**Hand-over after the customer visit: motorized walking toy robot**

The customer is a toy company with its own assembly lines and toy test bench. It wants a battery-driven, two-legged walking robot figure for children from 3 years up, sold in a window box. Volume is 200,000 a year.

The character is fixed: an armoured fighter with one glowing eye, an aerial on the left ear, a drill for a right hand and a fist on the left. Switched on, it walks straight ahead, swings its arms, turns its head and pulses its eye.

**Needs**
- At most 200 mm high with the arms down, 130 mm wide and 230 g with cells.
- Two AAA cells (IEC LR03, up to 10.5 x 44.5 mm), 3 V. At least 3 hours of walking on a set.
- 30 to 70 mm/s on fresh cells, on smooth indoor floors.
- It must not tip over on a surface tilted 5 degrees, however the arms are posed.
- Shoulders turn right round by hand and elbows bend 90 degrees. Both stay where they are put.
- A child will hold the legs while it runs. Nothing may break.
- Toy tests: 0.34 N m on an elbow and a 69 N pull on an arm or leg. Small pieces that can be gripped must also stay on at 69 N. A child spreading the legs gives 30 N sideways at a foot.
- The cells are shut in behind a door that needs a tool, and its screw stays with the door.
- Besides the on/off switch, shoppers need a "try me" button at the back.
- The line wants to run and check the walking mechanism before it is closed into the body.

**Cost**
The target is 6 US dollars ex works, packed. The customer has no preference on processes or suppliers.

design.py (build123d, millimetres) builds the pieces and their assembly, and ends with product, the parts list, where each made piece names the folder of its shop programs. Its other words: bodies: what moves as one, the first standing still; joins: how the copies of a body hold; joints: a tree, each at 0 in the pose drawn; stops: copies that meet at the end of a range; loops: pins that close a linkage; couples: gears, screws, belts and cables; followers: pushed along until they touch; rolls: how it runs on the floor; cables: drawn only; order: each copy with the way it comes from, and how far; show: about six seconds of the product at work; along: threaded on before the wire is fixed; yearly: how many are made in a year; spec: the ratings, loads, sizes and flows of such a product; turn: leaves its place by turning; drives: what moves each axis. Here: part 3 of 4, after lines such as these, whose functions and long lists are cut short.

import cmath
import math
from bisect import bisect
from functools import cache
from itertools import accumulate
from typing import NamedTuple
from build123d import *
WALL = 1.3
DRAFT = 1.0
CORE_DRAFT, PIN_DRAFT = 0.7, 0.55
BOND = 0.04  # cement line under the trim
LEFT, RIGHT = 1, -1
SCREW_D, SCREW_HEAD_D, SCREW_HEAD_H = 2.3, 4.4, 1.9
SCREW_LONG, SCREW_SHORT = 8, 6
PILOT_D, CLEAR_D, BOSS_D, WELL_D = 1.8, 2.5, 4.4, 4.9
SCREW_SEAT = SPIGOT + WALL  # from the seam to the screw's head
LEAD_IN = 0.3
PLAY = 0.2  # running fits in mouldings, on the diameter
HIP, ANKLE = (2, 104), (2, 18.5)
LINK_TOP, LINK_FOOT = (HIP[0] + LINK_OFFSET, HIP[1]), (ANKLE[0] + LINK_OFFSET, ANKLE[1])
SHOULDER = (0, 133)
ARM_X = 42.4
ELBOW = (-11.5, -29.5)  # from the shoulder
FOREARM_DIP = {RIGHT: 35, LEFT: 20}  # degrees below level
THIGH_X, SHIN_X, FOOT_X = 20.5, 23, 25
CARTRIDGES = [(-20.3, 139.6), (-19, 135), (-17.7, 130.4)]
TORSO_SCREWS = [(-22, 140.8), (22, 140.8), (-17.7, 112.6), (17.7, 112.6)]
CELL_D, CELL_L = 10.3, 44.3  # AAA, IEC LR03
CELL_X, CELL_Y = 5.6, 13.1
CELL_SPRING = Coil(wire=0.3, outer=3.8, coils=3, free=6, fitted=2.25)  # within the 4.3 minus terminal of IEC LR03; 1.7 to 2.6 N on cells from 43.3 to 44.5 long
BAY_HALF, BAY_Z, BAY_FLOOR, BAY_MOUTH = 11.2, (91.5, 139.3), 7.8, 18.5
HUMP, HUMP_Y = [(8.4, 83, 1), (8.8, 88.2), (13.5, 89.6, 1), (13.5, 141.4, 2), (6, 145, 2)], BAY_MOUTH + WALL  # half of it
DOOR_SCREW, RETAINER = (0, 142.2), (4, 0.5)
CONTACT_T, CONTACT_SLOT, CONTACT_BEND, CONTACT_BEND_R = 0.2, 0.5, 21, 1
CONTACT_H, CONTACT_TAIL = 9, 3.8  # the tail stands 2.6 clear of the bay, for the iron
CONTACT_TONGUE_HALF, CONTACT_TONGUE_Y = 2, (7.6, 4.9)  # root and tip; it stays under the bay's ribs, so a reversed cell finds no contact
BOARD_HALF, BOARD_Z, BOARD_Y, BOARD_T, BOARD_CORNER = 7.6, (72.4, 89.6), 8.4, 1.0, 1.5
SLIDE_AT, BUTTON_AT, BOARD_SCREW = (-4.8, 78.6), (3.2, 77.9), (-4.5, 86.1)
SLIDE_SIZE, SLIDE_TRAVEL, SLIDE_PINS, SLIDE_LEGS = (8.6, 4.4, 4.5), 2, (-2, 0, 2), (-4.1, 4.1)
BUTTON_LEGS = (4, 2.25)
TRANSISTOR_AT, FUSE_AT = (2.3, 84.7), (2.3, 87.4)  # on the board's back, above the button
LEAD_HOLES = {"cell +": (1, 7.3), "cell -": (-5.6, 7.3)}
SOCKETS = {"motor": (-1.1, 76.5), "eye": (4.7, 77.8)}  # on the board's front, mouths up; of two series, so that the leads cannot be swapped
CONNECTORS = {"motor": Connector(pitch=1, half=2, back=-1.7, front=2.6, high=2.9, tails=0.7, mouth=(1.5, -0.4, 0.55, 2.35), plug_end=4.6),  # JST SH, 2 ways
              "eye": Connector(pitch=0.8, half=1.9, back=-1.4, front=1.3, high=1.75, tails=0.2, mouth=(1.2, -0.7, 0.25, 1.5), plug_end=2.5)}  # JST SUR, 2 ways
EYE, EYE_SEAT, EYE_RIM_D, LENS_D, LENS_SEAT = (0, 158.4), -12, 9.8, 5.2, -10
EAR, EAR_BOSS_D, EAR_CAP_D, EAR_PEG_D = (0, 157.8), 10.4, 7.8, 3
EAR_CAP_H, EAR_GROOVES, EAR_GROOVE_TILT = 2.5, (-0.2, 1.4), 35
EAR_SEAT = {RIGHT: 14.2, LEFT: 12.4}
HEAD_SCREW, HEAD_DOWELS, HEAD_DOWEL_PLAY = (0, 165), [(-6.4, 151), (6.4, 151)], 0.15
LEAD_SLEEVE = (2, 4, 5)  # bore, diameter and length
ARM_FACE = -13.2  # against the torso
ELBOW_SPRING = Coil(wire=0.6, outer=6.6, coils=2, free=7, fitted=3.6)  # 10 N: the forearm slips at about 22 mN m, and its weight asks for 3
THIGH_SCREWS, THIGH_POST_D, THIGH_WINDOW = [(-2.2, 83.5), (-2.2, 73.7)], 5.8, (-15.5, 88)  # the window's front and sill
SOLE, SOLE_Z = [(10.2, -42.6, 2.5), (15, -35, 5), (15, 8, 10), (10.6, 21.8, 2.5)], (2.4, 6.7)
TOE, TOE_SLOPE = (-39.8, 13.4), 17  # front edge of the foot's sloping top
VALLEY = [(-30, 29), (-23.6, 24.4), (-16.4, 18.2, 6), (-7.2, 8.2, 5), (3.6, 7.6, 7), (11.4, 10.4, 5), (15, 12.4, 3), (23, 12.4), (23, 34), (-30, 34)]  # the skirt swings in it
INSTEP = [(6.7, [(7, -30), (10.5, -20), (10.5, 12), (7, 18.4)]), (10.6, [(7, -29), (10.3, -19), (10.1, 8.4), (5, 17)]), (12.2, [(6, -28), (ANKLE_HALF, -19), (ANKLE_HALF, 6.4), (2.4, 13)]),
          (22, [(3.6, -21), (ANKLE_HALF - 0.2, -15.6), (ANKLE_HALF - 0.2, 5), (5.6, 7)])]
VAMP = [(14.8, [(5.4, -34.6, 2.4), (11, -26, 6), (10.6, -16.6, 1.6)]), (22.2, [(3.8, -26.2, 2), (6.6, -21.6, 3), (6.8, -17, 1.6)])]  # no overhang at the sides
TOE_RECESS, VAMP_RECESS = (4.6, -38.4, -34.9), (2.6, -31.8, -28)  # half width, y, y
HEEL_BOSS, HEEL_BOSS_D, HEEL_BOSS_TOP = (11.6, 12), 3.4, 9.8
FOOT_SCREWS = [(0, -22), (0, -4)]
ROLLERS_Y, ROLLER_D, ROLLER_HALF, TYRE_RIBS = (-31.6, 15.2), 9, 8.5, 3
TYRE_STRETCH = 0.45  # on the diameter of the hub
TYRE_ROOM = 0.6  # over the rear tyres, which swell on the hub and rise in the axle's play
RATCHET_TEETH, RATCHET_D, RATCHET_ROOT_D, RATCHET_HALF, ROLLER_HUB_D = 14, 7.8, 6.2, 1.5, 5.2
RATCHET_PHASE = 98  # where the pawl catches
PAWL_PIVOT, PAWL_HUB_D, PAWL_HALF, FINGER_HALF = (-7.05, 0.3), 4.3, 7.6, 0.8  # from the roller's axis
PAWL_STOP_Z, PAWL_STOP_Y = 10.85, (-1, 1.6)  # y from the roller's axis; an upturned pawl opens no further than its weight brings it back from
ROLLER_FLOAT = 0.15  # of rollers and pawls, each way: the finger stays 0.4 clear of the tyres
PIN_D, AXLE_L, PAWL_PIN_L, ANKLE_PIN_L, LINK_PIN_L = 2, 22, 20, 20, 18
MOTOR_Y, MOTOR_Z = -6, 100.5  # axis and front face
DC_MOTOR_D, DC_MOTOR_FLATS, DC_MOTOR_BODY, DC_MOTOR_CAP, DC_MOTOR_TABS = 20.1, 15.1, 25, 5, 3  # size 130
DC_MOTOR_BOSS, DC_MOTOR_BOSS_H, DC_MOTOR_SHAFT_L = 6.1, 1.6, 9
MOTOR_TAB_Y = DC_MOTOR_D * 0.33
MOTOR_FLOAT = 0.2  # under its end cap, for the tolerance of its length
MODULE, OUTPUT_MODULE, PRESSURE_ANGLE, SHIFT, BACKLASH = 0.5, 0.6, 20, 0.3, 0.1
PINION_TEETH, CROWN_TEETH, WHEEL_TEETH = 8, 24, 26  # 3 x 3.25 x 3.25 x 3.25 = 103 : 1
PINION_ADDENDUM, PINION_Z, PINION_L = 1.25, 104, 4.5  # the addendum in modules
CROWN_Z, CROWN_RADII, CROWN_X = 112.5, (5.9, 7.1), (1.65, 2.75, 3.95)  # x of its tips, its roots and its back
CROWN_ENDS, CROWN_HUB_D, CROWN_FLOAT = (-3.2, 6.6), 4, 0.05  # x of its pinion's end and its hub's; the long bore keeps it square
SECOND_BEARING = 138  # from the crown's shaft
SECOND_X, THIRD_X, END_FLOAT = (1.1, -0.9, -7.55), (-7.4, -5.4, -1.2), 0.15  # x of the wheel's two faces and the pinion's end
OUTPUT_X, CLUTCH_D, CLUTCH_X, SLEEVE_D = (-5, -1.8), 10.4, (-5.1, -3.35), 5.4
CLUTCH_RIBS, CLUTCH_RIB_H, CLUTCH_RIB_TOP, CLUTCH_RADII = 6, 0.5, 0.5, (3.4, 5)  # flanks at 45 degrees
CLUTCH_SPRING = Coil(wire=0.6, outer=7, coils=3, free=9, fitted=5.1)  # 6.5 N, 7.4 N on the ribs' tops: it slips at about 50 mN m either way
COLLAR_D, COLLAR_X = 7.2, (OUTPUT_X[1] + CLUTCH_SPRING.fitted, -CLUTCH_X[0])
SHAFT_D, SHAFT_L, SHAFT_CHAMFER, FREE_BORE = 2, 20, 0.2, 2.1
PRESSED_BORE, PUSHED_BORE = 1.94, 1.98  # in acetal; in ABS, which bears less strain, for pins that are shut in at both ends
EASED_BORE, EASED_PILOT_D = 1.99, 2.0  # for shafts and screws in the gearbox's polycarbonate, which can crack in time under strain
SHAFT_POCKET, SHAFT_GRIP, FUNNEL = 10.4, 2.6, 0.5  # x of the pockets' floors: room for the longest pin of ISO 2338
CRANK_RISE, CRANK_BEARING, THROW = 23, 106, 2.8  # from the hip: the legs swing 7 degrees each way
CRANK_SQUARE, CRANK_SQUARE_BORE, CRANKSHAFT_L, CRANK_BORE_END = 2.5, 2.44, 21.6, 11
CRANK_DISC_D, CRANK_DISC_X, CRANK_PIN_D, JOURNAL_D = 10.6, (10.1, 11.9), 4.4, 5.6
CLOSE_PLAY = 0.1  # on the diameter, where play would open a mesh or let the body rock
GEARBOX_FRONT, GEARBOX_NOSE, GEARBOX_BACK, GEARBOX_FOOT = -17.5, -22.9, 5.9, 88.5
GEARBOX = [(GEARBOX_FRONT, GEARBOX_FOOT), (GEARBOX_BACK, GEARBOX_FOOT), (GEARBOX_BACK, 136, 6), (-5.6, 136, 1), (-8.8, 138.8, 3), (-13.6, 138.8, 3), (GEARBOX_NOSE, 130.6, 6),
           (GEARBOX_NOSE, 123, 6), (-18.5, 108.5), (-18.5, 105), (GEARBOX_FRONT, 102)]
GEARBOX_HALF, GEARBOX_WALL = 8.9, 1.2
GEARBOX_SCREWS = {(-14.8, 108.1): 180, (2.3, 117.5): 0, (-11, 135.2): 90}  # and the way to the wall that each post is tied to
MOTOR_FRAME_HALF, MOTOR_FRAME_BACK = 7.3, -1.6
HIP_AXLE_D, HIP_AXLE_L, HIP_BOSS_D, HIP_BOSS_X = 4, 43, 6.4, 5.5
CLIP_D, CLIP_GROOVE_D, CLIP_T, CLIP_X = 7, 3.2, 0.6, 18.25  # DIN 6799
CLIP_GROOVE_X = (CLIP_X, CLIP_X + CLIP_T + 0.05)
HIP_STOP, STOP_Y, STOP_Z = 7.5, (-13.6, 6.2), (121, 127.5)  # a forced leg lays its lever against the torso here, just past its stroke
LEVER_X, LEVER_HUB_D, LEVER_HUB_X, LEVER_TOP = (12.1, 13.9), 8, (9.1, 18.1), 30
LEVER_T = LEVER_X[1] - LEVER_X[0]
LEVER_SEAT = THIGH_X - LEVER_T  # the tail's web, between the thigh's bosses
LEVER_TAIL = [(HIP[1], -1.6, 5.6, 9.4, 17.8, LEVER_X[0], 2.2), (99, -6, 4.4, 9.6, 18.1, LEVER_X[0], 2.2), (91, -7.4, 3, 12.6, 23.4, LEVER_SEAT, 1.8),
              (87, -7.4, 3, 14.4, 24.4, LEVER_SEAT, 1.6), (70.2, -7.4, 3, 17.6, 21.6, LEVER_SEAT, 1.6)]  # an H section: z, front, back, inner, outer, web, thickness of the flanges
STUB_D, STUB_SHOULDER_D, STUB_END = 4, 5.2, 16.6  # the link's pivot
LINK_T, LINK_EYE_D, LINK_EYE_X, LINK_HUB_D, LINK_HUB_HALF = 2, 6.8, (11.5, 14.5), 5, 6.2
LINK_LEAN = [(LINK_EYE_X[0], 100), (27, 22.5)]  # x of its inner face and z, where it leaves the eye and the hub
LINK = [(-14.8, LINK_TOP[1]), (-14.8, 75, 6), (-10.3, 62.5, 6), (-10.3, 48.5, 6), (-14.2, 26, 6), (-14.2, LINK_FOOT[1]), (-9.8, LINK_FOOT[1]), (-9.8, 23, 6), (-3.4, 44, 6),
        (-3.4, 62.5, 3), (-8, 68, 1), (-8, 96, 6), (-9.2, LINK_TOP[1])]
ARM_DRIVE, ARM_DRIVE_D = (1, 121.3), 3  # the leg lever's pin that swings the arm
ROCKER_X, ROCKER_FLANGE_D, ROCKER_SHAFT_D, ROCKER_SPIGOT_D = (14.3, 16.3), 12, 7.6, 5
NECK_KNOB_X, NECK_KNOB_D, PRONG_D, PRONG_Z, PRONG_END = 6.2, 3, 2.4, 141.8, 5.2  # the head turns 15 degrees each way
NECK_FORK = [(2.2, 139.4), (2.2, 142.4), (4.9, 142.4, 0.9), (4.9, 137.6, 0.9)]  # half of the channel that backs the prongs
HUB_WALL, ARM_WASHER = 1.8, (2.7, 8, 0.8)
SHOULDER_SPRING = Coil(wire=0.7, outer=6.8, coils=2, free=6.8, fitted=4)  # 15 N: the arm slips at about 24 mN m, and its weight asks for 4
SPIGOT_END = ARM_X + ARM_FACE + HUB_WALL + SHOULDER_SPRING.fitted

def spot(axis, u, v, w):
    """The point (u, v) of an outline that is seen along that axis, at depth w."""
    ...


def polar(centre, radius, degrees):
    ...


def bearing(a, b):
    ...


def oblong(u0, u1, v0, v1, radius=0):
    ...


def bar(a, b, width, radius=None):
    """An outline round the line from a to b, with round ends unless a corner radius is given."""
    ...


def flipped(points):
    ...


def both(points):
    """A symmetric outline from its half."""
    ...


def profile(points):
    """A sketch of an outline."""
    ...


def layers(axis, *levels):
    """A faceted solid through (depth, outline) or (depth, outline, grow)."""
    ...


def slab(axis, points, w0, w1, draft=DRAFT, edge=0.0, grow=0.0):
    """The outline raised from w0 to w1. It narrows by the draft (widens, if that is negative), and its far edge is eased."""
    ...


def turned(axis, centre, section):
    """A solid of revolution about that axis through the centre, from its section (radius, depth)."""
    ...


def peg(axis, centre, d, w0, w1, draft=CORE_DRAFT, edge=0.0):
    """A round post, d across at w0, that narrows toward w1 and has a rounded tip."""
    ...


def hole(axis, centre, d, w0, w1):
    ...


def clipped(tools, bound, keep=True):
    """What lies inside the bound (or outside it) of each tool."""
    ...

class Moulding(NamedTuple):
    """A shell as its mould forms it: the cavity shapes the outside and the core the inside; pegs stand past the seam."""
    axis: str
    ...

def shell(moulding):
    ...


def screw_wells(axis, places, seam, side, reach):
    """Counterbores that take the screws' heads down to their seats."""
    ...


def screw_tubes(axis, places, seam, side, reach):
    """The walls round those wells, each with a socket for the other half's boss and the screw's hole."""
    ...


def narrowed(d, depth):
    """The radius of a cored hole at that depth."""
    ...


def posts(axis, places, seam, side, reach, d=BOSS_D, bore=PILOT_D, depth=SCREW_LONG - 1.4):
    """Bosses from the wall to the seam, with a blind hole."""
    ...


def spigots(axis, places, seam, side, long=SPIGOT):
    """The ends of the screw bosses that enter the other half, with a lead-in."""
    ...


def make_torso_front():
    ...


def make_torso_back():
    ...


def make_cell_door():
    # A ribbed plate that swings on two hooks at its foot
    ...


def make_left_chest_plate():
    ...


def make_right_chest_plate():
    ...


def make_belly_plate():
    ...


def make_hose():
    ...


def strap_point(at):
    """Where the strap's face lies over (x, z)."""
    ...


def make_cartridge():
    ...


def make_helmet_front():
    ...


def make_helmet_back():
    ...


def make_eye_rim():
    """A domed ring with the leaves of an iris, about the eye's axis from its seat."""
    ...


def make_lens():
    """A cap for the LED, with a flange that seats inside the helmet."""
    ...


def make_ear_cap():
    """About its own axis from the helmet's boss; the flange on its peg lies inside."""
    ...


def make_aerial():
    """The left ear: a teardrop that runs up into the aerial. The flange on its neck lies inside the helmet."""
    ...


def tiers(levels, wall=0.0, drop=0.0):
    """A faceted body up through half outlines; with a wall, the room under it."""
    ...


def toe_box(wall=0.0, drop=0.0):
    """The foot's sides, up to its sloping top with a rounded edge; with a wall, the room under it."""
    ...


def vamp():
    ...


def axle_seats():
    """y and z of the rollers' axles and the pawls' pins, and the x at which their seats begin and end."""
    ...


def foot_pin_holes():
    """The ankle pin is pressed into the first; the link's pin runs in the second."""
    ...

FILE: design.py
@cache
def foot():
    seam = SOLE_Z[1]
    recess = lambda half, y0, y1: slab("z", oblong(-half, half, y0, y1), 10, 27, -3)
    with BuildPart() as outside:
        add(toe_box())
        add(recess(*TOE_RECESS) - toe_box(drop=0.7), mode=Mode.SUBTRACT)
        add(slab("z", oblong(-3, 3, TOE_RECESS[1] + 1.5, TOE_RECESS[2] + 0.9), 13, TOE[1] + 1.4, 3, 0.3))
        add(slab("x", VALLEY, -20, 20, 0), mode=Mode.SUBTRACT)
        add([peg("z", (hand * HEEL_BOSS[0], HEEL_BOSS[1]), HEEL_BOSS_D, seam, HEEL_BOSS_TOP, 3, 1) for hand in (LEFT, RIGHT)])
        add(tiers(INSTEP))
        add(vamp() - (recess(*VAMP_RECESS) - tiers(VAMP, drop=0.7)))
    with BuildPart() as inside:
        add(toe_box(WALL + 0.2) - slab("x", VALLEY, -20, 20, 0, grow=1.2))
        add(tiers(INSTEP, 1.25))
        add(tiers([(z - 0.6, half) for z, half in VAMP], WALL))
        add(slab("z", oblong(-1.5, 1.5, ROLLERS_Y[1] - 5, ROLLERS_Y[1] + PAWL_STOP_Y[1]), seam, PAWL_STOP_Z, 1))  # the rear pawl lifts into it
        add(slab("z", oblong(-0.5, 0.5, *(ROLLERS_Y[0] + y for y in PAWL_STOP_Y)), PAWL_STOP_Z, VAMP[1][0], -CORE_DRAFT), mode=Mode.SUBTRACT)  # the front pawl's stop
        _, front_pawl, rear_roller, _ = axle_seats()
        clearings = [hole("x", (y, z), d, -cheek, cheek) for (y, z, cheek, _), d in ((front_pawl, PAWL_HUB_D + 0.6), (rear_roller, ROLLER_D + 2 * TYRE_ROOM))]
        add(clipped(clearings, slab("z", oblong(-15, 15, -45, 25), seam - 0.4, 12, 0)))
        add(slab("z", oblong(-LINK_HUB_HALF - 0.2, LINK_HUB_HALF + 0.2, LINK_FOOT[0] - 3.2, LINK_FOOT[0] + 3.6), 11, 24, 0.5))
        add(posts("z", FOOT_SCREWS, seam, 1, 18, depth=SCREW_SHORT - 1.4), mode=Mode.SUBTRACT)
        ribs = [oblong(*sorted((hand * (cheek + 0.1), hand * 14)), y - 0.6, y + 0.6) for y, _, cheek, _ in axle_seats() for hand in (LEFT, RIGHT)]
        add([slab("z", rib, seam, 16, -0.5) for rib in ribs], mode=Mode.SUBTRACT)
    tabs = [slab("z", oblong(*sorted((hand * (cheek + 0.1), hand * (end - 0.1))), y - 0.6, y + 0.6), seam, z + PIN_D / 2 + 0.03, 0)
            for y, z, cheek, end in axle_seats() for hand in (LEFT, RIGHT)]
    return Moulding("z", seam, 1, outside.part, inside.part, (*spigots("z", FOOT_SCREWS, seam, 1), *tabs))


def make_foot():
    with BuildPart() as piece:
        add(shell(foot()))
        add(foot_pin_holes(), mode=Mode.SUBTRACT)
    return piece.part


@cache
def sole():
    """A tray with a window for each roller and its pawl, and open seats for their pins."""
    floor, seam = SOLE_Z
    with BuildPart() as outside:
        add(slab("z", both(SOLE), seam, floor, 1.5, 1.1))
        add(screw_wells("z", FOOT_SCREWS, seam, -1, 6), mode=Mode.SUBTRACT)
    with BuildPart() as inside:
        add(slab("z", both([point[:2] for point in SOLE]), seam + 1, floor + WALL, grow=-2.1))
        add(screw_tubes("z", FOOT_SCREWS, seam, -1, 5), mode=Mode.SUBTRACT)
        for y in ROLLERS_Y:
            front, step, back = y + PAWL_PIVOT[0] - PAWL_HUB_D / 2 - 0.15, y - ROLLER_D / 2 - 0.3, y + ROLLER_D / 2 + 0.4
            narrow, wide = PAWL_HALF + ROLLER_FLOAT, ROLLER_HALF + ROLLER_FLOAT
            add(slab("z", oblong(-AXLE_L / 2 - 1.4, AXLE_L / 2 + 1.4, front - 1.2, back + 1.2), seam, floor, -DRAFT), mode=Mode.SUBTRACT)
            add(slab("z", both([(narrow, front), (narrow, step), (wide, step), (wide, back)]), seam + 0.1, floor - 1, 0.6, grow=0.02))
        for y, z, _, end in axle_seats():
            add(slab("x", [(y - 1.03, z - 1.03, 0.95), (y + 1.03, z - 1.03, 0.95), (y + 1.03, seam + 1), (y - 1.03, seam + 1)], -end, end, 0))
    return Moulding("z", seam, -1, outside.part, inside.part)


def make_sole():
    return shell(sole())


# ================================================================ gear train
def meeting(a, radius_a, b, radius_b):
    """The point at those distances from a and b, to the right of the line from a to b."""
    span = math.dist(a, b)
    return polar(a, radius_a, bearing(a, b) - math.degrees(math.acos((radius_a ** 2 + span ** 2 - radius_b ** 2) / (2 * radius_a * span))))


def centres(module):
    return module * (PINION_TEETH + WHEEL_TEETH) / 2


def meshed(wheel, phase, pinion):
    """The angle at which a pinion stands in mesh with a wheel that stands at that phase."""
    line = bearing(wheel, pinion)
    return (line + 180 - (phase - line) * WHEEL_TEETH / PINION_TEETH + 180 / PINION_TEETH) % (360 / PINION_TEETH)


CROWN = (MOTOR_Y, CROWN_Z)
SECOND = polar(CROWN, centres(MODULE), SECOND_BEARING)
CRANK = polar(HIP, CRANK_RISE, CRANK_BEARING)
THIRD = meeting(CRANK, centres(OUTPUT_MODULE), SECOND, centres(MODULE))
THIRD_PHASE = meshed(CRANK, CRANK_BEARING, THIRD)
SECOND_PHASE = meshed(THIRD, THIRD_PHASE, SECOND)
CROWN_PHASE = meshed(SECOND, SECOND_PHASE, CROWN)


def spur(axis, teeth, w0, w1, module=MODULE):
    """Involute teeth; the pinions are shifted out and the wheels in, so that eight teeth aren't undercut."""
    shift, angle = SHIFT if teeth == PINION_TEETH else -SHIFT, math.radians(PRESSURE_ANGLE)
    pitch = module * teeth / 2
    base, root, tip = pitch * math.cos(angle), pitch - module * (1.2 - shift), pitch + module * (PINION_ADDENDUM if teeth == PINION_TEETH else 1 + shift)
    involute = lambda r: math.tan(a := math.acos(min(base / r, 1))) - a
    half = lambda r: (module * (math.pi / 2 + 2 * shift * math.tan(angle)) - BACKLASH * (teeth != PINION_TEETH)) / (2 * pitch) + involute(pitch) - involute(r)
    foot, edges = max(base, root + 0.05), []
    flank = (foot, (foot + tip) / 2, tip)
    for k in range(teeth):
        at = lambda r, way, tooth=k: spot(axis, *polar((0, 0), r, 360 * tooth / teeth + way * math.degrees(half(r))), w0)
        edges += [Edge.make_line(at(root, -1), at(foot, -1)), Edge.make_three_point_arc(*(at(r, -1) for r in flank)), Edge.make_line(at(tip, -1), at(tip, 1)),
                  Edge.make_three_point_arc(*(at(r, 1) for r in flank[::-1])), Edge.make_line(at(foot, 1), at(root, 1)), Edge.make_line(at(root, 1), at(root, -1, k + 1))]
    return Solid.extrude(Face(Wire(edges)), spot(axis, 0, 0, w1 - w0))


def bore(d, x0, x1, at=(0, 0), lead_in=LEAD_IN):
    """A hole along x with a lead-in at its x0 end."""
    way = math.copysign(1, x1 - x0)
    return turned("x", at, [(0, x0), (d / 2 + 0.7 * lead_in, x0), (d / 2, x0 + way * lead_in), (d / 2, x1), (0, x1)])


def shaft_pocket(d, mouth, floor, at, lead_in=LEAD_IN):
    """A blind seat for a shaft: straight for its last stretch, and drafted from there to the mouth."""
    way = math.copysign(1, floor - mouth)
    straight = floor - way * min(SHAFT_GRIP, abs(floor - mouth) - lead_in)
    rim = d / 2 + (abs(straight - mouth) - lead_in) * math.tan(math.radians(CORE_DRAFT))
    drafted = [(rim, mouth + way * lead_in)] * (rim - d / 2 > 0.001)
    return turned("x", at, [(0, mouth), (rim + 0.7 * lead_in, mouth), *drafted, (d / 2, straight), (d / 2, floor), (0, floor)])


def opening(points, x0, x1):
    """The same through any outline."""
    return layers("x", (x0, points, 0.7 * LEAD_IN), (x0 + math.copysign(LEAD_IN, x1 - x0), points), (x1, points))


def square_bore(x0, x1):
    """A press fit on the crankshaft."""
    half = CRANK_SQUARE_BORE / 2
    return opening(oblong(-half, half, -half, half), x0, x1)


def make_motor_pinion():
    with BuildPart() as pinion:
        add(spur("z", PINION_TEETH, 0, PINION_L))
        add(turned("z", (0, 0), [(0, 0), (SHAFT_D / 2 + 0.15, 0), (SHAFT_D / 2 - 0.02, LEAD_IN), (SHAFT_D / 2 - 0.02, PINION_L), (0, PINION_L)]), mode=Mode.SUBTRACT)
    return pinion.part


def crown_tooth():
    """A face-gear tooth along +y: at each radius it is the rack that meshes with the pinion there, as high as it can be without a point or undercut."""
    tips, roots, _ = CROWN_X
    pitch, angle, levels = MODULE * PINION_TEETH / 2, math.radians(PRESSURE_ANGLE), []
    thick = (MODULE * (math.pi / 2 + 2 * SHIFT * math.tan(angle))) / (2 * pitch) + math.tan(angle) - angle
    for radius in (CROWN_RADII[0], sum(CROWN_RADII) / 2, CROWN_RADII[1]):
        rolling = radius * PINION_TEETH / CROWN_TEETH
        slope = math.acos(pitch * math.cos(angle) / rolling)
        half = lambda x: rolling * (math.pi / PINION_TEETH - thick + math.tan(slope) - slope) + (x - rolling) * math.tan(slope) - BACKLASH
        top = max(tips, rolling * math.cos(slope) ** 2, rolling + (0.08 - half(rolling)) / math.tan(slope))
        levels.append((radius, [(top, -half(top)), (roots + 0.05, -half(roots + 0.05)), (roots + 0.05, half(roots + 0.05)), (top, half(top))]))
    return layers("y", *levels)


def make_crown_gear():
    (_, roots, back), (pinion_end, hub_end) = CROWN_X, CROWN_ENDS
    with BuildPart() as gear:
        add(hole("x", (0, 0), 2 * CROWN_RADII[1] + 0.1, roots, back))
        add([crown_tooth().rotate(Axis.X, 360 * (k + 0.5) / CROWN_TEETH) for k in range(CROWN_TEETH)])
        add(spur("x", PINION_TEETH, pinion_end, roots))
        add(peg("x", (0, 0), CROWN_HUB_D, back, hub_end))
        add(bore(FREE_BORE, pinion_end, hub_end), mode=Mode.SUBTRACT)
    return gear.part


def compound(face, step, end, pinion_module):
    """A wheel with a pinion on its side."""
    with BuildPart() as gear:
        add(spur("x", WHEEL_TEETH, face, step))
        add(spur("x", PINION_TEETH, step, end, pinion_module))
        add(bore(FREE_BORE, *sorted((face, end))), mode=Mode.SUBTRACT)
    return gear.part


def make_compound_gear():
    return compound(*SECOND_X, MODULE)


def make_third_gear():
    """Its pinion has the coarser teeth of the last stage, which stay in mesh over all the play of its bearings."""
    return compound(*THIRD_X, OUTPUT_MODULE)


def clutch_ribs(play=0.0):
    """The ribs on the clutch hub's face; with play, their grooves in the output gear."""
    face, top, foot = CLUTCH_X[1], CLUTCH_RIB_TOP / 2, CLUTCH_RIB_TOP / 2 + CLUTCH_RIB_H
    section = [(face - 0.1, -foot - 0.1), (face + CLUTCH_RIB_H, -top), (face + CLUTCH_RIB_H, top), (face - 0.1, foot + 0.1)]
    rib = slab("y", section, CLUTCH_RADII[0] - play, CLUTCH_RADII[1] + play, 0, grow=play / 10)
    return [rib.rotate(Axis.X, 360 * k / CLUTCH_RIBS) for k in range(CLUTCH_RIBS)]


def make_output_gear():
    """Runs free on the clutch hub's sleeve; the clutch spring presses the grooves in its drum onto the hub's ribs."""
    mouth, back = OUTPUT_X
    with BuildPart() as gear:
        add(spur("x", WHEEL_TEETH, mouth, back, OUTPUT_MODULE))
        add(hole("x", (0, 0), CLUTCH_D + 3 * PLAY, mouth, CLUTCH_X[1]), mode=Mode.SUBTRACT)
        add(clutch_ribs(PLAY), mode=Mode.SUBTRACT)
        add(hole("x", (0, 0), SLEEVE_D + CLOSE_PLAY, mouth, back), mode=Mode.SUBTRACT)
    return gear.part


def make_clutch_hub():
    """On the crankshaft's square, against the right crank disc. When the legs are held, the output gear rides over its ribs; its sleeve sets the spring's length."""
    x0, x1 = CLUTCH_X
    with BuildPart() as hub:
        with BuildSketch(Plane.YZ.offset(x0)):
            Circle(CLUTCH_D / 2)
        extrude(amount=x1 - x0)
        add(clutch_ribs())
        add(peg("x", (0, 0), SLEEVE_D, x1, COLLAR_X[0], PIN_DRAFT, LEAD_IN))
        add(square_bore(x0, COLLAR_X[0]), mode=Mode.SUBTRACT)
    return hub.part


def make_clutch_collar():
    """The clutch spring's seat, pressed on the crankshaft's square up to the hub's sleeve; the left crank disc stops against it."""
    x0, x1 = COLLAR_X
    with BuildPart() as seat:
        with BuildSketch(Plane.YZ.offset(x0)):
            Circle(COLLAR_D / 2)
        extrude(amount=x1 - x0)
        add(square_bore(x0, x1), mode=Mode.SUBTRACT)
    return seat.part


def make_crankshaft():
    """Square wire, which sets the two cranks opposite each other; it stands on the floor of the right disc's bore."""
    with BuildPart() as shaft:
        with BuildSketch(Plane.YZ.offset(-CRANK_BORE_END)):
            Rectangle(CRANK_SQUARE, CRANK_SQUARE)
        extrude(amount=CRANKSHAFT_L)
    return shaft.part


def make_crank_disc():
    """Its long hub grips the square and is the journal that runs in the gearbox."""
    (x0, x1), nose, journal = CRANK_DISC_X, COLLAR_X[1], JOURNAL_D / 2
    with BuildPart() as disc:
        add(turned("x", (0, 0), [(0, nose), (journal - 0.15, nose), (journal, GEARBOX_HALF - GEARBOX_WALL - 0.3), (journal, x0), (CRANK_DISC_D / 2, x0), (CRANK_DISC_D / 2, x1), (0, x1)]))
        with BuildSketch(Plane.YZ.offset(x1)):
            with Locations((THROW, 0)):
                Circle(CRANK_PIN_D / 2)
        extrude(amount=LEVER_X[1] - x1)
        chamfer(disc.edges().group_by(Axis.X)[-1], LEAD_IN)
        add(square_bore(nose, CRANK_BORE_END), mode=Mode.SUBTRACT)
    return disc.part


def gearbox_envelope():
    return slab("x", GEARBOX, -GEARBOX_HALF, GEARBOX_HALF, 0, grow=PLAY)


@cache
def gearbox(side):
    """A half of the gearbox: a frame that holds the motor by both its bosses, the seats of the shafts, and outside the pivot of one link.
    The gear shafts are pressed into the right half; the left one takes them one after another through funnels, with play, and the screw posts locate it."""
    wall, face, floor = side * (GEARBOX_HALF - GEARBOX_WALL), side * GEARBOX_HALF, MOTOR_Z - DC_MOTOR_BODY - MOTOR_FLOAT
    seats = {CROWN: CROWN_ENDS[1] + CROWN_FLOAT, SECOND: 4.6, THIRD: 2} if side == LEFT else {CROWN: CROWN_ENDS[0] - END_FLOAT, SECOND: wall, THIRD: THIRD_X[0] - END_FLOAT}
    thrust_pins = {polar(SECOND, 4, 180): SECOND_X[0] + END_FLOAT, polar(THIRD, 4.7, 150): THIRD_X[1] + END_FLOAT} if side == LEFT else {}
    crank_face, shoulder, eye = (side * x for x in (CRANK_DISC_X[0] - END_FLOAT, LINK_EYE_X[0] - END_FLOAT, LINK_EYE_X[1] - END_FLOAT))
    stub = [(0, wall), (STUB_SHOULDER_D / 2, wall), (STUB_SHOULDER_D / 2 - 0.05, shoulder), (STUB_D / 2, shoulder), (STUB_D / 2 - 0.035, eye),
            (1.1, side * STUB_END), (0, side * STUB_END)]
    with BuildPart() as outside:
        add(slab("x", GEARBOX, 0, face, 0.6, 0.4))
        add(slab("x", oblong(GEARBOX_FRONT, MOTOR_FRAME_BACK, floor - 1.1, GEARBOX_FOOT + 1, 0.8), 0, side * MOTOR_FRAME_HALF, 0.6))
        add([peg("x", at, 4.2, wall, side * (SHAFT_POCKET + 1), 1, 0.3) for at in seats])
        add(peg("x", CRANK, JOURNAL_D + 2.8, wall, crank_face))
        add(turned("x", LINK_TOP, stub))
        if side == RIGHT:
            add([peg("x", at, 2.2, -1.4, face - 1, -CORE_DRAFT) for at in GEARBOX_SCREWS], mode=Mode.SUBTRACT)
    with BuildPart() as inside:
        add(slab("x", GEARBOX, -side, wall, 0.6, grow=-GEARBOX_WALL) & slab("x", oblong(-30, 10, MOTOR_Z + 1.2, 140), 0, face, 0.6))
        add(slab("x", oblong(GEARBOX_FRONT + GEARBOX_WALL, GEARBOX_BACK + 1, floor, MOTOR_Z + 0.1), 0, wall, 0.6))  # open at the back, where the leads' slack lies
        add(hole("z", (0, MOTOR_Y), DC_MOTOR_BOSS + CLOSE_PLAY, floor - 2, MOTOR_Z + 2))
        add(slab("x", oblong(MOTOR_Y - MOTOR_TAB_Y - 1.4, MOTOR_Y - MOTOR_TAB_Y + 1.4, floor - 2, floor + 1), 0, side * 2))
        add([slab("x", oblong(y - 0.6, y + 0.6, GEARBOX_FOOT + 0.5, MOTOR_Z + 0.5), side * (DC_MOTOR_FLATS / 2 + 0.02), face, 0) for y in (MOTOR_Y - 4.6, MOTOR_Y + 4.6)], mode=Mode.SUBTRACT)
        add([peg("x", at, 4.3, x, face, -0.6) for at, x in seats.items() if x != wall], mode=Mode.SUBTRACT)
        add(peg("x", HIP, HIP_BOSS_D, side * HIP_BOSS_X, face, -0.6), mode=Mode.SUBTRACT)
        add([peg("x", at, 2, max(x, 0), face, -0.6) for at, x in thrust_pins.items()], mode=Mode.SUBTRACT)
        add([shaft_pocket(SHAFT_D + CLOSE_PLAY, x, SHAFT_POCKET, at, FUNNEL) if side == LEFT else shaft_pocket(EASED_BORE, x, -SHAFT_POCKET, at) for at, x in seats.items()])
        add(hole("x", CRANK, JOURNAL_D + CLOSE_PLAY, side * HIP_BOSS_X, crank_face))
        add(peg("x", HIP, HIP_AXLE_D + CLOSE_PLAY / 2, face, side * HIP_BOSS_X, -CORE_DRAFT))
        add(peg("x", LINK_TOP, 2, wall - side, shoulder + side))
        if side == LEFT:
            socket = (BOSS_D + CLOSE_PLAY) / 2
            add([turned("x", at, [(BOSS_D / 2 + 0.35, wall - 1.2), (BOSS_D / 2 + 1.3, wall - 1.2), (BOSS_D / 2 + 1.3, face), (socket, face), (socket, wall - 0.7)])
                 for at in GEARBOX_SCREWS], mode=Mode.SUBTRACT)
            add([hole("x", at, CLEAR_D, wall - 1, face + 1) for at in GEARBOX_SCREWS])
        else:
            add([slab("x", bar(at, polar(at, 3, way), BOSS_D + 0.2, BOSS_D / 2), 0, face, -0.6) for at, way in GEARBOX_SCREWS.items()], mode=Mode.SUBTRACT)
    tube = lambda at: turned("x", at, [(narrowed(EASED_PILOT_D, wall), 0), (BOSS_D / 2 + 0.07, 0), (BOSS_D / 2 - 0.02, -wall), (EASED_PILOT_D / 2, -wall)])
    pegs = [peg("x", at, 2, 0, x, 0.6) for at, x in thrust_pins.items() if x < 0] if side == LEFT else map(tube, GEARBOX_SCREWS)
    return Moulding("x", 0, side, outside.part, inside.part, tuple(pegs))


def make_gearbox_left():
    return shell(gearbox(LEFT))


def make_gearbox_right():
    return shell(gearbox(RIGHT))

# ================================================================ linkage
def make_hip_axle():
    """Runs through the gearbox and both levers into the torso's forks, with a groove for a clip outside each lever; along z."""
    radius, end, (near, far) = HIP_AXLE_D / 2, HIP_AXLE_L / 2, CLIP_GROOVE_X
    half = [(radius, near), (CLIP_GROOVE_D / 2, near), (CLIP_GROOVE_D / 2, far), (radius, far), (radius, end - FUNNEL), (radius - FUNNEL, end), (0, end)]
    with BuildPart() as axle:
        with BuildSketch(Plane.XZ):
            add(profile(half + [(r, -z) for r, z in reversed(half)]))
        revolve(axis=Axis.Z)
    return axle.part


def tail_section(z, front, back, inner, outer, web, flange):
    """One level of the lever's tail, with draft both ways from the web."""
    lean = math.tan(math.radians(DRAFT))
    edge = [(web, flange), (inner, flange - lean * (web - inner)), (inner, lean * (web - inner)), (web, 0), (outer, lean * (outer - web)),
            (outer, flange - lean * (outer - web - LEVER_T)), (web + LEVER_T, flange)]
    return z, [(x, front + y) for x, y in edge] + [(x, back - y) for x, y in reversed(edge)]


def lever_edge(y, swing, rise):
    """A point of the lever's edge that meets the stop at y when the leg is forced through that angle."""
    return polar(polar(HIP, y - HIP[0], -swing), rise, 90 - swing)


def crank_slot():
    return bar(*(polar(CRANK, way * (THROW + PLAY), CRANK_BEARING) for way in (-1, 1)), CRANK_PIN_D + PLAY)


@cache
def leg_lever():
    """Swings on the hip axle: the crank pin runs in its slot, its tail is screwed into the thigh, and its pin swings the arm."""
    (x0, x1), (front, back) = LEVER_X, STOP_Y
    knee, knee_front, knee_back = LEVER_TAIL[1][:3]
    plate = [(knee_front + 0.1, knee), (knee_back - 0.1, knee), (*lever_edge(back, -HIP_STOP, -1.2), 5), (*lever_edge(back, -HIP_STOP, LEVER_TOP - 1), 5),
             (*lever_edge(front, HIP_STOP, LEVER_TOP - 1), 4), (*lever_edge(front, HIP_STOP, STOP_Z[0] - HIP[1] - 2), 6), (knee_front - 0.8, HIP[1], 6)]
    with BuildPart() as lever:
        with BuildSketch(Plane.YZ.offset(x0)):
            add(profile(plate))
        extrude(amount=LEVER_T)
        add(layers("z", *(tail_section(*level) for level in LEVER_TAIL)))
        add([peg("x", HIP, LEVER_HUB_D, x0, end) for end in LEVER_HUB_X])
        add(peg("x", ARM_DRIVE, ARM_DRIVE_D, x1, ROCKER_X[1] + PLAY, 0, FUNNEL))
        add(opening(crank_slot(), x0, x1), mode=Mode.SUBTRACT)
        add(bore(HIP_AXLE_D + CLOSE_PLAY, *LEVER_HUB_X, HIP), mode=Mode.SUBTRACT)
        add([hole("x", at, BOSS_D + CLOSE_PLAY, LEVER_SEAT, THIGH_X) for at in THIGH_SCREWS], mode=Mode.SUBTRACT)
    return lever.part


def make_left_leg_lever():
    return leg_lever()


def make_right_leg_lever():
    return leg_lever().mirror(Plane.YZ)


def link_face():
    """The link's inner face, seen along y."""
    (top_x, _), (foot_x, _) = LINK_LEAN
    return [(top_x, LINK_TOP[1] + LINK_EYE_D), *LINK_LEAN, (foot_x, LINK_FOOT[1] - LINK_HUB_D)]


@cache
def link():
    """As long as the leg between its pivots, so the sole stays level; a wide plate that leans outward to the foot and is cranked to pass the knee."""
    face, foot_x = link_face(), LINK_LEAN[1][0]
    with BuildPart() as rod:
        add(slab("x", LINK, 0, FOOT_X + LINK_HUB_HALF, 0))
        add(slab("y", face + [(x + LINK_T, z) for x, z in reversed(face)], -20, 0, 0), mode=Mode.INTERSECT)
        add(hole("x", LINK_TOP, LINK_EYE_D, *LINK_EYE_X))
        add([peg("x", LINK_FOOT, LINK_HUB_D, foot_x, FOOT_X + way * LINK_HUB_HALF) for way in (-1, 1)])
        add(bore(STUB_D + CLOSE_PLAY, *LINK_EYE_X, LINK_TOP), mode=Mode.SUBTRACT)
        add(bore(PRESSED_BORE, FOOT_X + LINK_HUB_HALF, foot_x, LINK_FOOT), mode=Mode.SUBTRACT)
        add(peg("x", LINK_FOOT, FREE_BORE + PLAY, FOOT_X - LINK_HUB_HALF, foot_x), mode=Mode.SUBTRACT)
    return rod.part


def make_left_link():
    return link()


def make_right_link():
    return link().mirror(Plane.YZ)


@cache
def rocker(hand):
    """Carries the arm through the torso's seam; the arm turns all round on its spigot. The left one has the fork that turns the head."""
    x0, x1 = ROCKER_X
    heading, shoulder = bearing(SHOULDER, ARM_DRIVE), ARM_X + ARM_FACE
    end, reach = SPIGOT_END, math.dist(SHOULDER, ARM_DRIVE)
    with BuildPart() as part:
        add(hole("x", SHOULDER, ROCKER_FLANGE_D, x0, x1))
        add(slab("x", bar(SHOULDER, polar(SHOULDER, reach + 1, heading), 6.6), x0, x1, 0))
        add(slab("x", bar(*(polar(SHOULDER, reach + s, heading) for s in (-0.3, 1.1)), ARM_DRIVE_D + PLAY), x0 - 1, x1 + 1, 0), mode=Mode.SUBTRACT)
        add(peg("x", SHOULDER, ROCKER_SHAFT_D + 0.1, x1, shoulder, 0.5))
        add(peg("x", SHOULDER, ROCKER_SPIGOT_D, shoulder, end, PIN_DRAFT, 0.2))
        add(peg("x", SHOULDER, PILOT_D, end, end - SCREW_SHORT, PIN_DRAFT), mode=Mode.SUBTRACT)
        if hand == LEFT:
            prong = (NECK_KNOB_D + PRONG_D) / 2 + 0.16
            half = NECK_FORK[-1][0] + 0.1
            add(slab("x", oblong(-half, half, SHOULDER[1] + 0.6, PRONG_Z + 1.3, 1), x0, x1, 0))
            add(slab("x", both(NECK_FORK), x0, PRONG_END, 0.6))
            add([peg("x", (y, PRONG_Z), PRONG_D + 0.12, x0, PRONG_END, 0.5, 0.3) for y in (-prong, prong)])
        add(peg("x", SHOULDER, ROCKER_SHAFT_D - 2.8, x0, shoulder - 2), mode=Mode.SUBTRACT)
    return part.part


def make_left_rocker():
    return rocker(LEFT)


def make_right_rocker():
    return rocker(RIGHT).mirror(Plane.YZ)


# ================================================================ rollers and pawls
def make_roller():
    """A hub for two tyres, with the ratchet between them; the teeth's square faces look backward at the top."""
    tooth = ((RATCHET_ROOT_D, 0), (RATCHET_D, 0), (RATCHET_D, 4))  # diameter, degrees
    with BuildPart() as roller:
        with BuildSketch(Plane.YZ):
            Polygon(*[polar((0, 0), d / 2, RATCHET_PHASE + 360 * k / RATCHET_TEETH + lead) for k in range(RATCHET_TEETH) for d, lead in tooth], align=None)
        extrude(amount=RATCHET_HALF, both=True)
        add([peg("x", (0, 0), ROLLER_HUB_D, side * RATCHET_HALF, side * ROLLER_HALF, PIN_DRAFT, LEAD_IN) for side in (LEFT, RIGHT)])
        add([peg("x", (0, 0), PIN_D + PLAY, -RATCHET_HALF, side * ROLLER_HALF, -PIN_DRAFT) for side in (LEFT, RIGHT)], mode=Mode.SUBTRACT)
    return roller.part


def make_tyre():
    """A ribbed rubber sleeve, stretched over the hub; along z."""
    long, radius, inner = ROLLER_HALF - RATCHET_HALF - 0.1, ROLLER_D / 2, (ROLLER_HUB_D - TYRE_STRETCH) / 2
    pitch = long / TYRE_RIBS
    ribs = [p for k in range(TYRE_RIBS) for p in ((radius - 0.5, k * pitch), (radius, k * pitch + 0.5, 0.8), (radius, (k + 1) * pitch - 0.5, 0.8))]
    with BuildPart() as tyre:
        with BuildSketch(Plane.XZ):
            add(profile([(inner, long), (inner, 0), *ribs, (radius - 0.5, long)]))
        revolve(axis=Axis.Z)
    return tyre.part


def make_pawl():
    """About its pin. It hooks over the ratchet and lies on it by its weight."""
    axle = (-PAWL_PIVOT[0], -PAWL_PIVOT[1])
    at = lambda radius, degrees: polar(axle, radius, degrees)
    tip, root, catch = RATCHET_D / 2, RATCHET_ROOT_D / 2, RATCHET_PHASE - 2
    finger = [(1, -0.8), at(tip + 0.45, 150), at(tip + 0.35, 122), at(tip + 0.25, catch), at(root + 0.08, catch), at(tip + 0.1, catch - 20), at(tip + 1.3, catch - 17), (*at(tip + 1.7, 112), 3), (*at(tip + 2.2, 138), 3), (-0.8, 1)]
    with BuildPart() as pawl:
        with BuildSketch(Plane.YZ):
            add(profile(finger))
        extrude(amount=FINGER_HALF, both=True)
        add([peg("x", (0, 0), PAWL_HUB_D, 0, side * PAWL_HALF, PIN_DRAFT) for side in (LEFT, RIGHT)])
        add([peg("x", (0, 0), PIN_D + PLAY, 0, side * PAWL_HALF, -PIN_DRAFT) for side in (LEFT, RIGHT)], mode=Mode.SUBTRACT)
    return pawl.part


# ================================================================ electrics
def tongue_slot(x):
    """The slot that frees a contact's tongue."""
    half, (root, tip) = CONTACT_TONGUE_HALF, CONTACT_TONGUE_Y
    return [(x - half - 0.6, root + 0.5), (x - half - 0.6, tip - 0.6), (x + half + 0.6, tip - 0.6), (x + half + 0.6, root + 0.5), (x + half, root + 0.5), (x + half, tip), (x - half, tip), (x - half, root + 0.5)]


def contact_outline(bridge):
    if bridge:
        return oblong(0.15 - BAY_HALF, BAY_HALF - 0.15, 0, CONTACT_H, 0.5)
    return both([(1, -CONTACT_TAIL, 0.4), (1, 0, 0.2), (4.95, 0, 0.5), (4.95, CONTACT_H, 0.5)])  # with a solder tail


def contact(tongues, bridge=False):
    """A plate that lies on the bay's end wall, y from the bay's floor, with a short tongue where a cell's plus pole stands."""
    (root, tip), t, radius, angle = CONTACT_TONGUE_Y, CONTACT_T, CONTACT_BEND_R, CONTACT_BEND
    leaf = root - tip - math.radians(angle) * (radius + 0.5 * t)
    with BuildPart() as plate:
        add(slab("z", contact_outline(bridge), 0, t, 0))
        for x in tongues:
            add(slab("z", tongue_slot(x), 0, t, 0), mode=Mode.SUBTRACT)
            add(slab("z", oblong(x - CONTACT_TONGUE_HALF - 0.1, x + CONTACT_TONGUE_HALF + 0.1, tip - 0.1, root), 0, t, 0), mode=Mode.SUBTRACT)
            with BuildSketch(Plane.YZ.offset(x)):
                with BuildLine():
                    arcs = [CenterArc((root, radius + t), r, -90, -angle) for r in (radius + t, radius)]
                    ends = [polar(tuple(arc @ 1)[:2], leaf, 180 - angle) for arc in arcs]
                    Polyline(arcs[0] @ 1, *ends, arcs[1] @ 1)
                    Line(arcs[0] @ 0, arcs[1] @ 0)
                make_face()
            extrude(amount=CONTACT_TONGUE_HALF, both=True)
    return plate.part


def make_plus_contact():
    return contact([0])


def make_minus_contact():
    return contact([])


def make_bridge_contact():
    return contact([-CELL_X], bridge=True)


def on_board(at):
    """A place (x, z) on the torso's back in the board's own coordinates."""
    return -at[0], at[1] - sum(BOARD_Z) / 2


def board_holes():
    """(x, y, diameter) by name: the screw, the slide switch's pins and legs, and the two leads from the cells."""
    sx, sy = on_board(SLIDE_AT)
    return {"screw": (*on_board(BOARD_SCREW), CLEAR_D),
            **{f"slide {k}": (sx, sy + y, 0.9) for k, y in enumerate(SLIDE_PINS, 1)},
            **{f"slide leg {k}": (sx, sy + y, 1.5) for k, y in enumerate(SLIDE_LEGS, 1)},
            **{name: (*at, 0.7) for name, at in LEAD_HOLES.items()}}


def make_switch_board():
    with BuildPart() as board:
        with BuildSketch():
            RectangleRounded(2 * BOARD_HALF, BOARD_Z[1] - BOARD_Z[0], BOARD_CORNER)
            for x, y, d in board_holes().values():
                with Locations((x, y)):
                    Circle(d / 2, mode=Mode.SUBTRACT)
        extrude(amount=BOARD_T)
    return board.part


# ================================================================ bought parts
def make_motor():
    top = Align.CENTER, Align.CENTER, Align.MAX
    with BuildPart() as motor:
        with BuildSketch():
            Circle(DC_MOTOR_D / 2)
            Rectangle(DC_MOTOR_D + 1, DC_MOTOR_FLATS, mode=Mode.INTERSECT)
        extrude(amount=DC_MOTOR_CAP - DC_MOTOR_BODY)
        fillet(motor.faces().sort_by(Axis.Z)[-1].edges(), 0.9)
        with BuildSketch(Plane.XY.offset(DC_MOTOR_CAP - DC_MOTOR_BODY)):  # plastic end cap
            Circle((DC_MOTOR_D - 1) / 2)
            Rectangle(DC_MOTOR_D, DC_MOTOR_FLATS - 1, mode=Mode.INTERSECT)
        extrude(amount=-DC_MOTOR_CAP)
        Cylinder(DC_MOTOR_BOSS / 2, DC_MOTOR_BOSS_H, align=(Align.CENTER, Align.CENTER, Align.MIN))
        Cylinder(SHAFT_D / 2 + 0.02, 2 * DC_MOTOR_BOSS_H + 2, mode=Mode.SUBTRACT)
        with Locations((0, 0, -DC_MOTOR_BODY)):
            Cylinder(DC_MOTOR_BOSS / 2, DC_MOTOR_TABS / 2, align=top)  # rear bearing
        with Locations((-MOTOR_TAB_Y, 0, -DC_MOTOR_BODY), (MOTOR_TAB_Y, 0, -DC_MOTOR_BODY)):
            Box(0.4, DC_MOTOR_D * 0.1, DC_MOTOR_TABS, align=top)  # terminals
    return motor.part


def make_motor_shaft():
    with BuildPart() as shaft:
        add(hole("z", (0, 0), SHAFT_D, -DC_MOTOR_BOSS_H - 0.9, DC_MOTOR_SHAFT_L))
        chamfer(shaft.edges().group_by(Axis.Z)[-1], 0.2)
    return shaft.part


def make_cell():
    radius = CELL_D / 2
    with BuildPart() as cell:
        add(turned("z", (0, 0), [(0, 0), (radius, 0, 0.45), (radius, CELL_L - 1.2, 0.45), (1.85, CELL_L - 1.2), (1.85, CELL_L), (0, CELL_L)]))
    return cell.part


def make_led():
    with BuildPart() as led:
        add(turned("z", (0, 0), [(0, 0), (1.9, 0), (1.9, 1), (1.5, 1), (1.5, 5.15, 1.45), (0, 5.15)]))
        add([slab("z", oblong(x - 0.25, x + 0.25, -0.25, 0.25), 0, -4, 0) for x in (-1.25, 1.25)])
    return led.part


def make_slide_switch_body():
    long, wide, high = SLIDE_SIZE
    with BuildPart() as case:
        add(slab("z", oblong(-long / 2, long / 2, -wide / 2, wide / 2), 0, high, 0))
        add(slab("z", oblong(-SLIDE_TRAVEL - 0.1, SLIDE_TRAVEL + 0.1, -0.85, 0.85), high - 1, high, 0), mode=Mode.SUBTRACT)
        add([slab("z", oblong(x - 0.3, x + 0.3, -0.2, 0.2), 0, -3.2, 0) for x in SLIDE_PINS])
        add([slab("z", oblong(x - 0.15, x + 0.15, -0.55, 0.55), 0, -3, 0) for x in SLIDE_LEGS])
    return case.part


def make_slide_switch_lever():
    with BuildPart() as lever:
        add(slab("z", oblong(-SLIDE_TRAVEL, 0, -0.75, 0.75), SLIDE_SIZE[2] - 0.95, SLIDE_SIZE[2] + 4, 0))
    return lever.part


def make_button_body():
    along, across = BUTTON_LEGS
    with BuildPart() as case:
        add(slab("z", oblong(-3, 3, -3, 3), 0, 3.5, 0))
        add(hole("z", (0, 0), 3.7, 2.2, 3.5), mode=Mode.SUBTRACT)
        leg = [(2.7, 1), (2.7, 1.3), (along - 0.3, 1.3), (along - 0.3, 0.3), (along + 0.5, 0.3), (along + 0.5, 0), (along - 0.6, 0), (along - 0.6, 1)]
        add([slab("y", points, y - 0.35, y + 0.35, 0) for points in (leg, flipped(leg)) for y in (-across, across)])
    return case.part


def make_button():
    with BuildPart() as button:
        add(peg("z", (0, 0), 3.5, 2.7, 7, 0, 0.2))
    return button.part


def make_transistor():
    """In a SOT-23 case, from the board's face."""
    with BuildPart() as case:
        add(slab("z", oblong(-1.45, 1.45, -0.65, 0.65), 0.1, 1.1, 0))
        add([slab("z", oblong(x - 0.2, x + 0.2, y0, y1), 0, 0.2, 0) for x, y0, y1 in ((-0.95, -1.2, -0.5), (0.95, -1.2, -0.5), (0, 0.5, 1.2))])
    return case.part


def make_fuse():
    with BuildPart() as fuse:
        add(slab("z", oblong(-1.6, 1.6, -0.8, 0.8), 0, 1, 0))
    return fuse.part


def plug_nose(series, grow=0.0):
    """The part of the plug that enters the socket; the key along its top lets it in one way only."""
    half, floor, low, high = series.mouth
    return slab("y", both([(half, low), (half, high - 0.4), (0.6, high - 0.4), (0.6, high)]), floor, series.front, 0, grow=grow)


def board_socket(series):
    """From the board's face, with its mouth toward +y."""
    with BuildPart() as case:
        add(slab("z", oblong(-series.half, series.half, series.back, series.front), 0, series.high, 0))
        add(plug_nose(series), mode=Mode.SUBTRACT)
        add([slab("z", oblong(x - 0.1, x + 0.1, series.back - series.tails, series.back), 0, 0.2, 0) for x in (-series.pitch / 2, series.pitch / 2)])
    return case.part


def lead_plug(series):
    with BuildPart() as housing:
        add(slab("z", oblong(-series.half, series.half, series.front, series.plug_end), 0.1, series.high - 0.1, 0))
        add(plug_nose(series, 0.01))
    return housing.part


def make_socket():
    return board_socket(CONNECTORS["motor"])


def make_plug():
    return lead_plug(CONNECTORS["motor"])


def make_eye_socket():
    return board_socket(CONNECTORS["eye"])


def make_eye_plug():
    return lead_plug(CONNECTORS["eye"])


def make_screw(long):
    """A pan-head tapping screw with a cross recess."""
    radius, head = SCREW_D / 2, SCREW_HEAD_D / 2
    with BuildPart() as screw:
        add(turned("z", (0, 0), [(0, -long), (0.25, -long), (radius, 1.84 - long), (radius, 0), (head, 0), (head, 1.1), (1.45, SCREW_HEAD_H), (0, SCREW_HEAD_H)]))
        add([slab("z", oblong(-a, a, -b, b), SCREW_HEAD_H, 0.8, 0) for a, b in ((1.15, 0.25), (0.25, 1.15))], mode=Mode.SUBTRACT)
    return screw.part


def make_pin(long):
    with BuildPart() as pin:
        Cylinder(PIN_D / 2, long, align=(Align.CENTER, Align.CENTER, Align.MIN))
        chamfer(pin.edges().filter_by(GeomType.CIRCLE), SHAFT_CHAMFER)
    return pin.part


def ring(inner, outer, high):
    with BuildPart() as tube:
        with BuildSketch():
            Circle(outer / 2)
            Circle(inner / 2, mode=Mode.SUBTRACT)
        extrude(amount=high)
    return tube.part


def make_hip_clip():
    """An E-clip, open toward -x."""
    with BuildPart() as clip:
        add(ring(CLIP_GROOVE_D, CLIP_D, CLIP_T))
        add(slab("z", [(0, 1.35), (-1, 1.35), (-CLIP_D / 2, 1.5), (-CLIP_D / 2, -1.5), (-1, -1.35), (0, -1.35)], 0, CLIP_T, 0), mode=Mode.SUBTRACT)
    return clip.part


def make_arm_washer():
    return ring(*ARM_WASHER)


def make_lead_sleeve():
    """Holds the eye's two leads in the neck, so that the head's turning doesn't reach their solder."""
    return ring(*LEAD_SLEEVE)


def make_screw_retainer():
    """Stays on the door screw's thread, and so keeps the screw in the door."""
    return ring(SCREW_D, *RETAINER)


# ================================================================ coiled springs, drawn as tubes of their fitted length
def coil(spring):
    return ring(spring.outer - 2 * spring.wire, spring.outer, spring.fitted)


def make_shoulder_spring():
    """Presses the shoulder block onto the rocker, so that the arm stays as it is posed."""
    return coil(SHOULDER_SPRING)


def make_elbow_spring():
    return coil(ELBOW_SPRING)


def make_clutch_spring():
    return coil(CLUTCH_SPRING)


def make_cell_spring():
    return coil(CELL_SPRING)


# ================================================================ places
def facing(axis, at, w, side=1):
    """A place whose z points along that axis, to that side."""
    return Plane(spot(axis, *at, w), z_dir=spot(axis, 0, 0, side)).location


def across(at, long, x=0.0):
    """The place of a pin that lies along x, centred on x."""
    return facing("x", at, x - long / 2)


def shoulder_at(hand):
    return Pos(hand * ARM_X, *SHOULDER)


def elbow_at(hand):
    return Pos(0, *ELBOW) * shoulder_at(hand)


def wheel_at(centre, phase):
    return Pos(0, *centre) * Rot(phase, 0, 0)


HANDS = (LEFT, RIGHT)
DRILL_AT = elbow_at(RIGHT) * Rot(FOREARM_DIP[RIGHT] - 90, 0, 0)
MOTOR_AT = Pos(0, MOTOR_Y, MOTOR_Z) * Rot(0, 0, 90)
BOARD_AT = Plane((0, BOARD_Y - BOARD_T, sum(BOARD_Z) / 2), x_dir=(-1, 0, 0), z_dir=(0, 1, 0)).location
SLIDE_PLACE, BUTTON_PLACE = (BOARD_AT * Pos(*on_board(at), BOARD_T) * Rot(0, 0, 90) for at in (SLIDE_AT, BUTTON_AT))
SOCKET_PLACES = {name: Plane((x, BOARD_Y - BOARD_T, z), x_dir=(1, 0, 0), z_dir=(0, -1, 0)).location for name, (x, z) in SOCKETS.items()}
SPRING_SEATS = [facing("z", (CELL_X, CELL_Y), BAY_Z[0] + CONTACT_T), facing("z", (-CELL_X, CELL_Y), BAY_Z[1] - CONTACT_T, -1)]
ROLLERS = [(hand * FOOT_X, y, ROLLER_D / 2) for hand in HANDS for y in ROLLERS_Y]
PAWLS = [(x, y + PAWL_PIVOT[0], z + PAWL_PIVOT[1]) for x, y, z in ROLLERS]

if __name__ == "__main__":
    long_screw, short_screw = make_screw(SCREW_LONG), make_screw(SCREW_SHORT)
    shaft, axle, pawl_pin, ankle_pin, link_pin = (make_pin(long) for long in (SHAFT_L, AXLE_L, PAWL_PIN_L, ANKLE_PIN_L, LINK_PIN_L))
    shoulder_spring, elbow_spring, arm_washer = make_shoulder_spring(), make_elbow_spring(), make_arm_washer()
    cell, cell_spring, cartridge_piece = make_cell(), make_cell_spring(), make_cartridge()
    crank_disc, hip_clip = make_crank_disc(), make_hip_clip()
    foot_piece, sole_piece, roller, tyre, pawl = make_foot(), make_sole(), make_roller(), make_tyre(), make_pawl()
    assembly = Compound(children=[
        Location() * make_torso_front(),  # Torso front-1
        Location() * make_torso_back(),  # Torso back-1
        *[facing("y", at, SCREW_SEAT) * long_screw for at in TORSO_SCREWS],  # Torso screw
        Location() * make_left_chest_plate(),  # Left chest plate-1
        Location() * make_right_chest_plate(),  # Right chest plate-1
        Location() * make_belly_plate(),  # Belly plate-1
        Location() * make_hose(),  # Hose-1
        *[Pos(strap_point(at) - strap_point(CARTRIDGES[1])) * cartridge_piece for at in CARTRIDGES],  # Cartridge
        Location() * make_cell_door(),  # Cell door-1
        facing("y", DOOR_SCREW, HUMP_Y) * long_screw,  # Door screw-1
        facing("y", DOOR_SCREW, BAY_MOUTH - RETAINER[1]) * make_screw_retainer(),  # Screw retainer-1
        *[seat * Pos(0, 0, CELL_SPRING.fitted) * cell for seat in SPRING_SEATS],  # Cell
        *[seat * cell_spring for seat in SPRING_SEATS],  # Cell spring
        Pos(-CELL_X, BAY_FLOOR, BAY_Z[0]) * make_plus_contact(),  # Plus contact-1
        Pos(CELL_X, BAY_FLOOR, BAY_Z[0]) * make_minus_contact(),  # Minus contact-1
        Pos(0, BAY_FLOOR, BAY_Z[1]) * Rot(0, 180, 0) * make_bridge_contact(),  # Bridge contact-1
        BOARD_AT * make_switch_board(),  # Switch board-1
        facing("y", BOARD_SCREW, BOARD_Y - BOARD_T, -1) * short_screw,  # Board screw-1
        SLIDE_PLACE * make_slide_switch_body(),  # Slide switch body-1
        SLIDE_PLACE * make_slide_switch_lever(),  # Slide switch lever-1
        BUTTON_PLACE * make_button_body(),  # Demo switch body-1
        BUTTON_PLACE * make_button(),  # Demo switch button-1
        BOARD_AT * Pos(*on_board(TRANSISTOR_AT), BOARD_T) * make_transistor(),  # Transistor-1
        BOARD_AT * Pos(*on_board(FUSE_AT), BOARD_T) * make_fuse(),  # Fuse-1
        SOCKET_PLACES["motor"] * make_socket(),  # Socket-1
        SOCKET_PLACES["motor"] * make_plug(),  # Plug-1
        SOCKET_PLACES["eye"] * make_eye_socket(),  # Eye socket-1
        SOCKET_PLACES["eye"] * make_eye_plug(),  # Eye plug-1
        Location() * make_gearbox_left(),  # Gearbox left-1
        Location() * make_gearbox_right(),  # Gearbox right-1
        *[facing("x", at, GEARBOX_HALF) * long_screw for at in GEARBOX_SCREWS],  # Gearbox screw
        MOTOR_AT * make_motor(),  # Motor-1
        MOTOR_AT * make_motor_shaft(),  # Motor shaft-1
        Pos(0, MOTOR_Y, PINION_Z) * Rot(0, 0, CROWN_PHASE * CROWN_TEETH / PINION_TEETH) * make_motor_pinion(),  # Motor pinion-1
        *[facing("x", at, -SHAFT_POCKET) * shaft for at in (CROWN, SECOND, THIRD)],  # Gear shaft
        wheel_at(CROWN, CROWN_PHASE) * make_crown_gear(),  # Crown gear-1
        wheel_at(SECOND, SECOND_PHASE) * make_compound_gear(),  # Compound gear-1
        wheel_at(THIRD, THIRD_PHASE) * make_third_gear(),  # Third gear-1
        wheel_at(CRANK, CRANK_BEARING) * make_output_gear(),  # Output gear-1
        wheel_at(CRANK, CRANK_BEARING) * make_clutch_hub(),  # Clutch hub-1
        facing("x", CRANK, OUTPUT_X[1]) * make_clutch_spring(),  # Clutch spring-1
        wheel_at(CRANK, CRANK_BEARING) * make_clutch_collar(),  # Clutch collar-1
        wheel_at(CRANK, CRANK_BEARING) * make_crankshaft(),  # Crankshaft-1
        wheel_at(CRANK, CRANK_BEARING) * crank_disc,  # Crank disc-1
        wheel_at(CRANK, CRANK_BEARING + 180) * Rot(0, 180, 0) * crank_disc,  # Crank disc-2
        Location() * make_helmet_front(),  # Helmet front-1
        Location() * make_helmet_back(),  # Helmet back-1
        facing("y", HEAD_SCREW, SCREW_SEAT) * long_screw,  # Helmet screw-1
        facing("y", EYE, EYE_SEAT - BOND, -1) * make_eye_rim(),  # Eye rim-1
        facing("y", EYE, LENS_SEAT, -1) * make_lens(),  # Lens-1
        Plane((EYE[0], LENS_SEAT + 2, EYE[1]), x_dir=(1, 0, 0), z_dir=(0, -1, 0)).location * make_led(),  # LED-1
        Plane((-EAR_SEAT[RIGHT], *EAR), x_dir=(0, *polar((0, 0), 1, EAR_GROOVE_TILT)), z_dir=(-1, 0, 0)).location * make_ear_cap(),  # Ear cap-1
        Location() * make_aerial(),  # Aerial-1
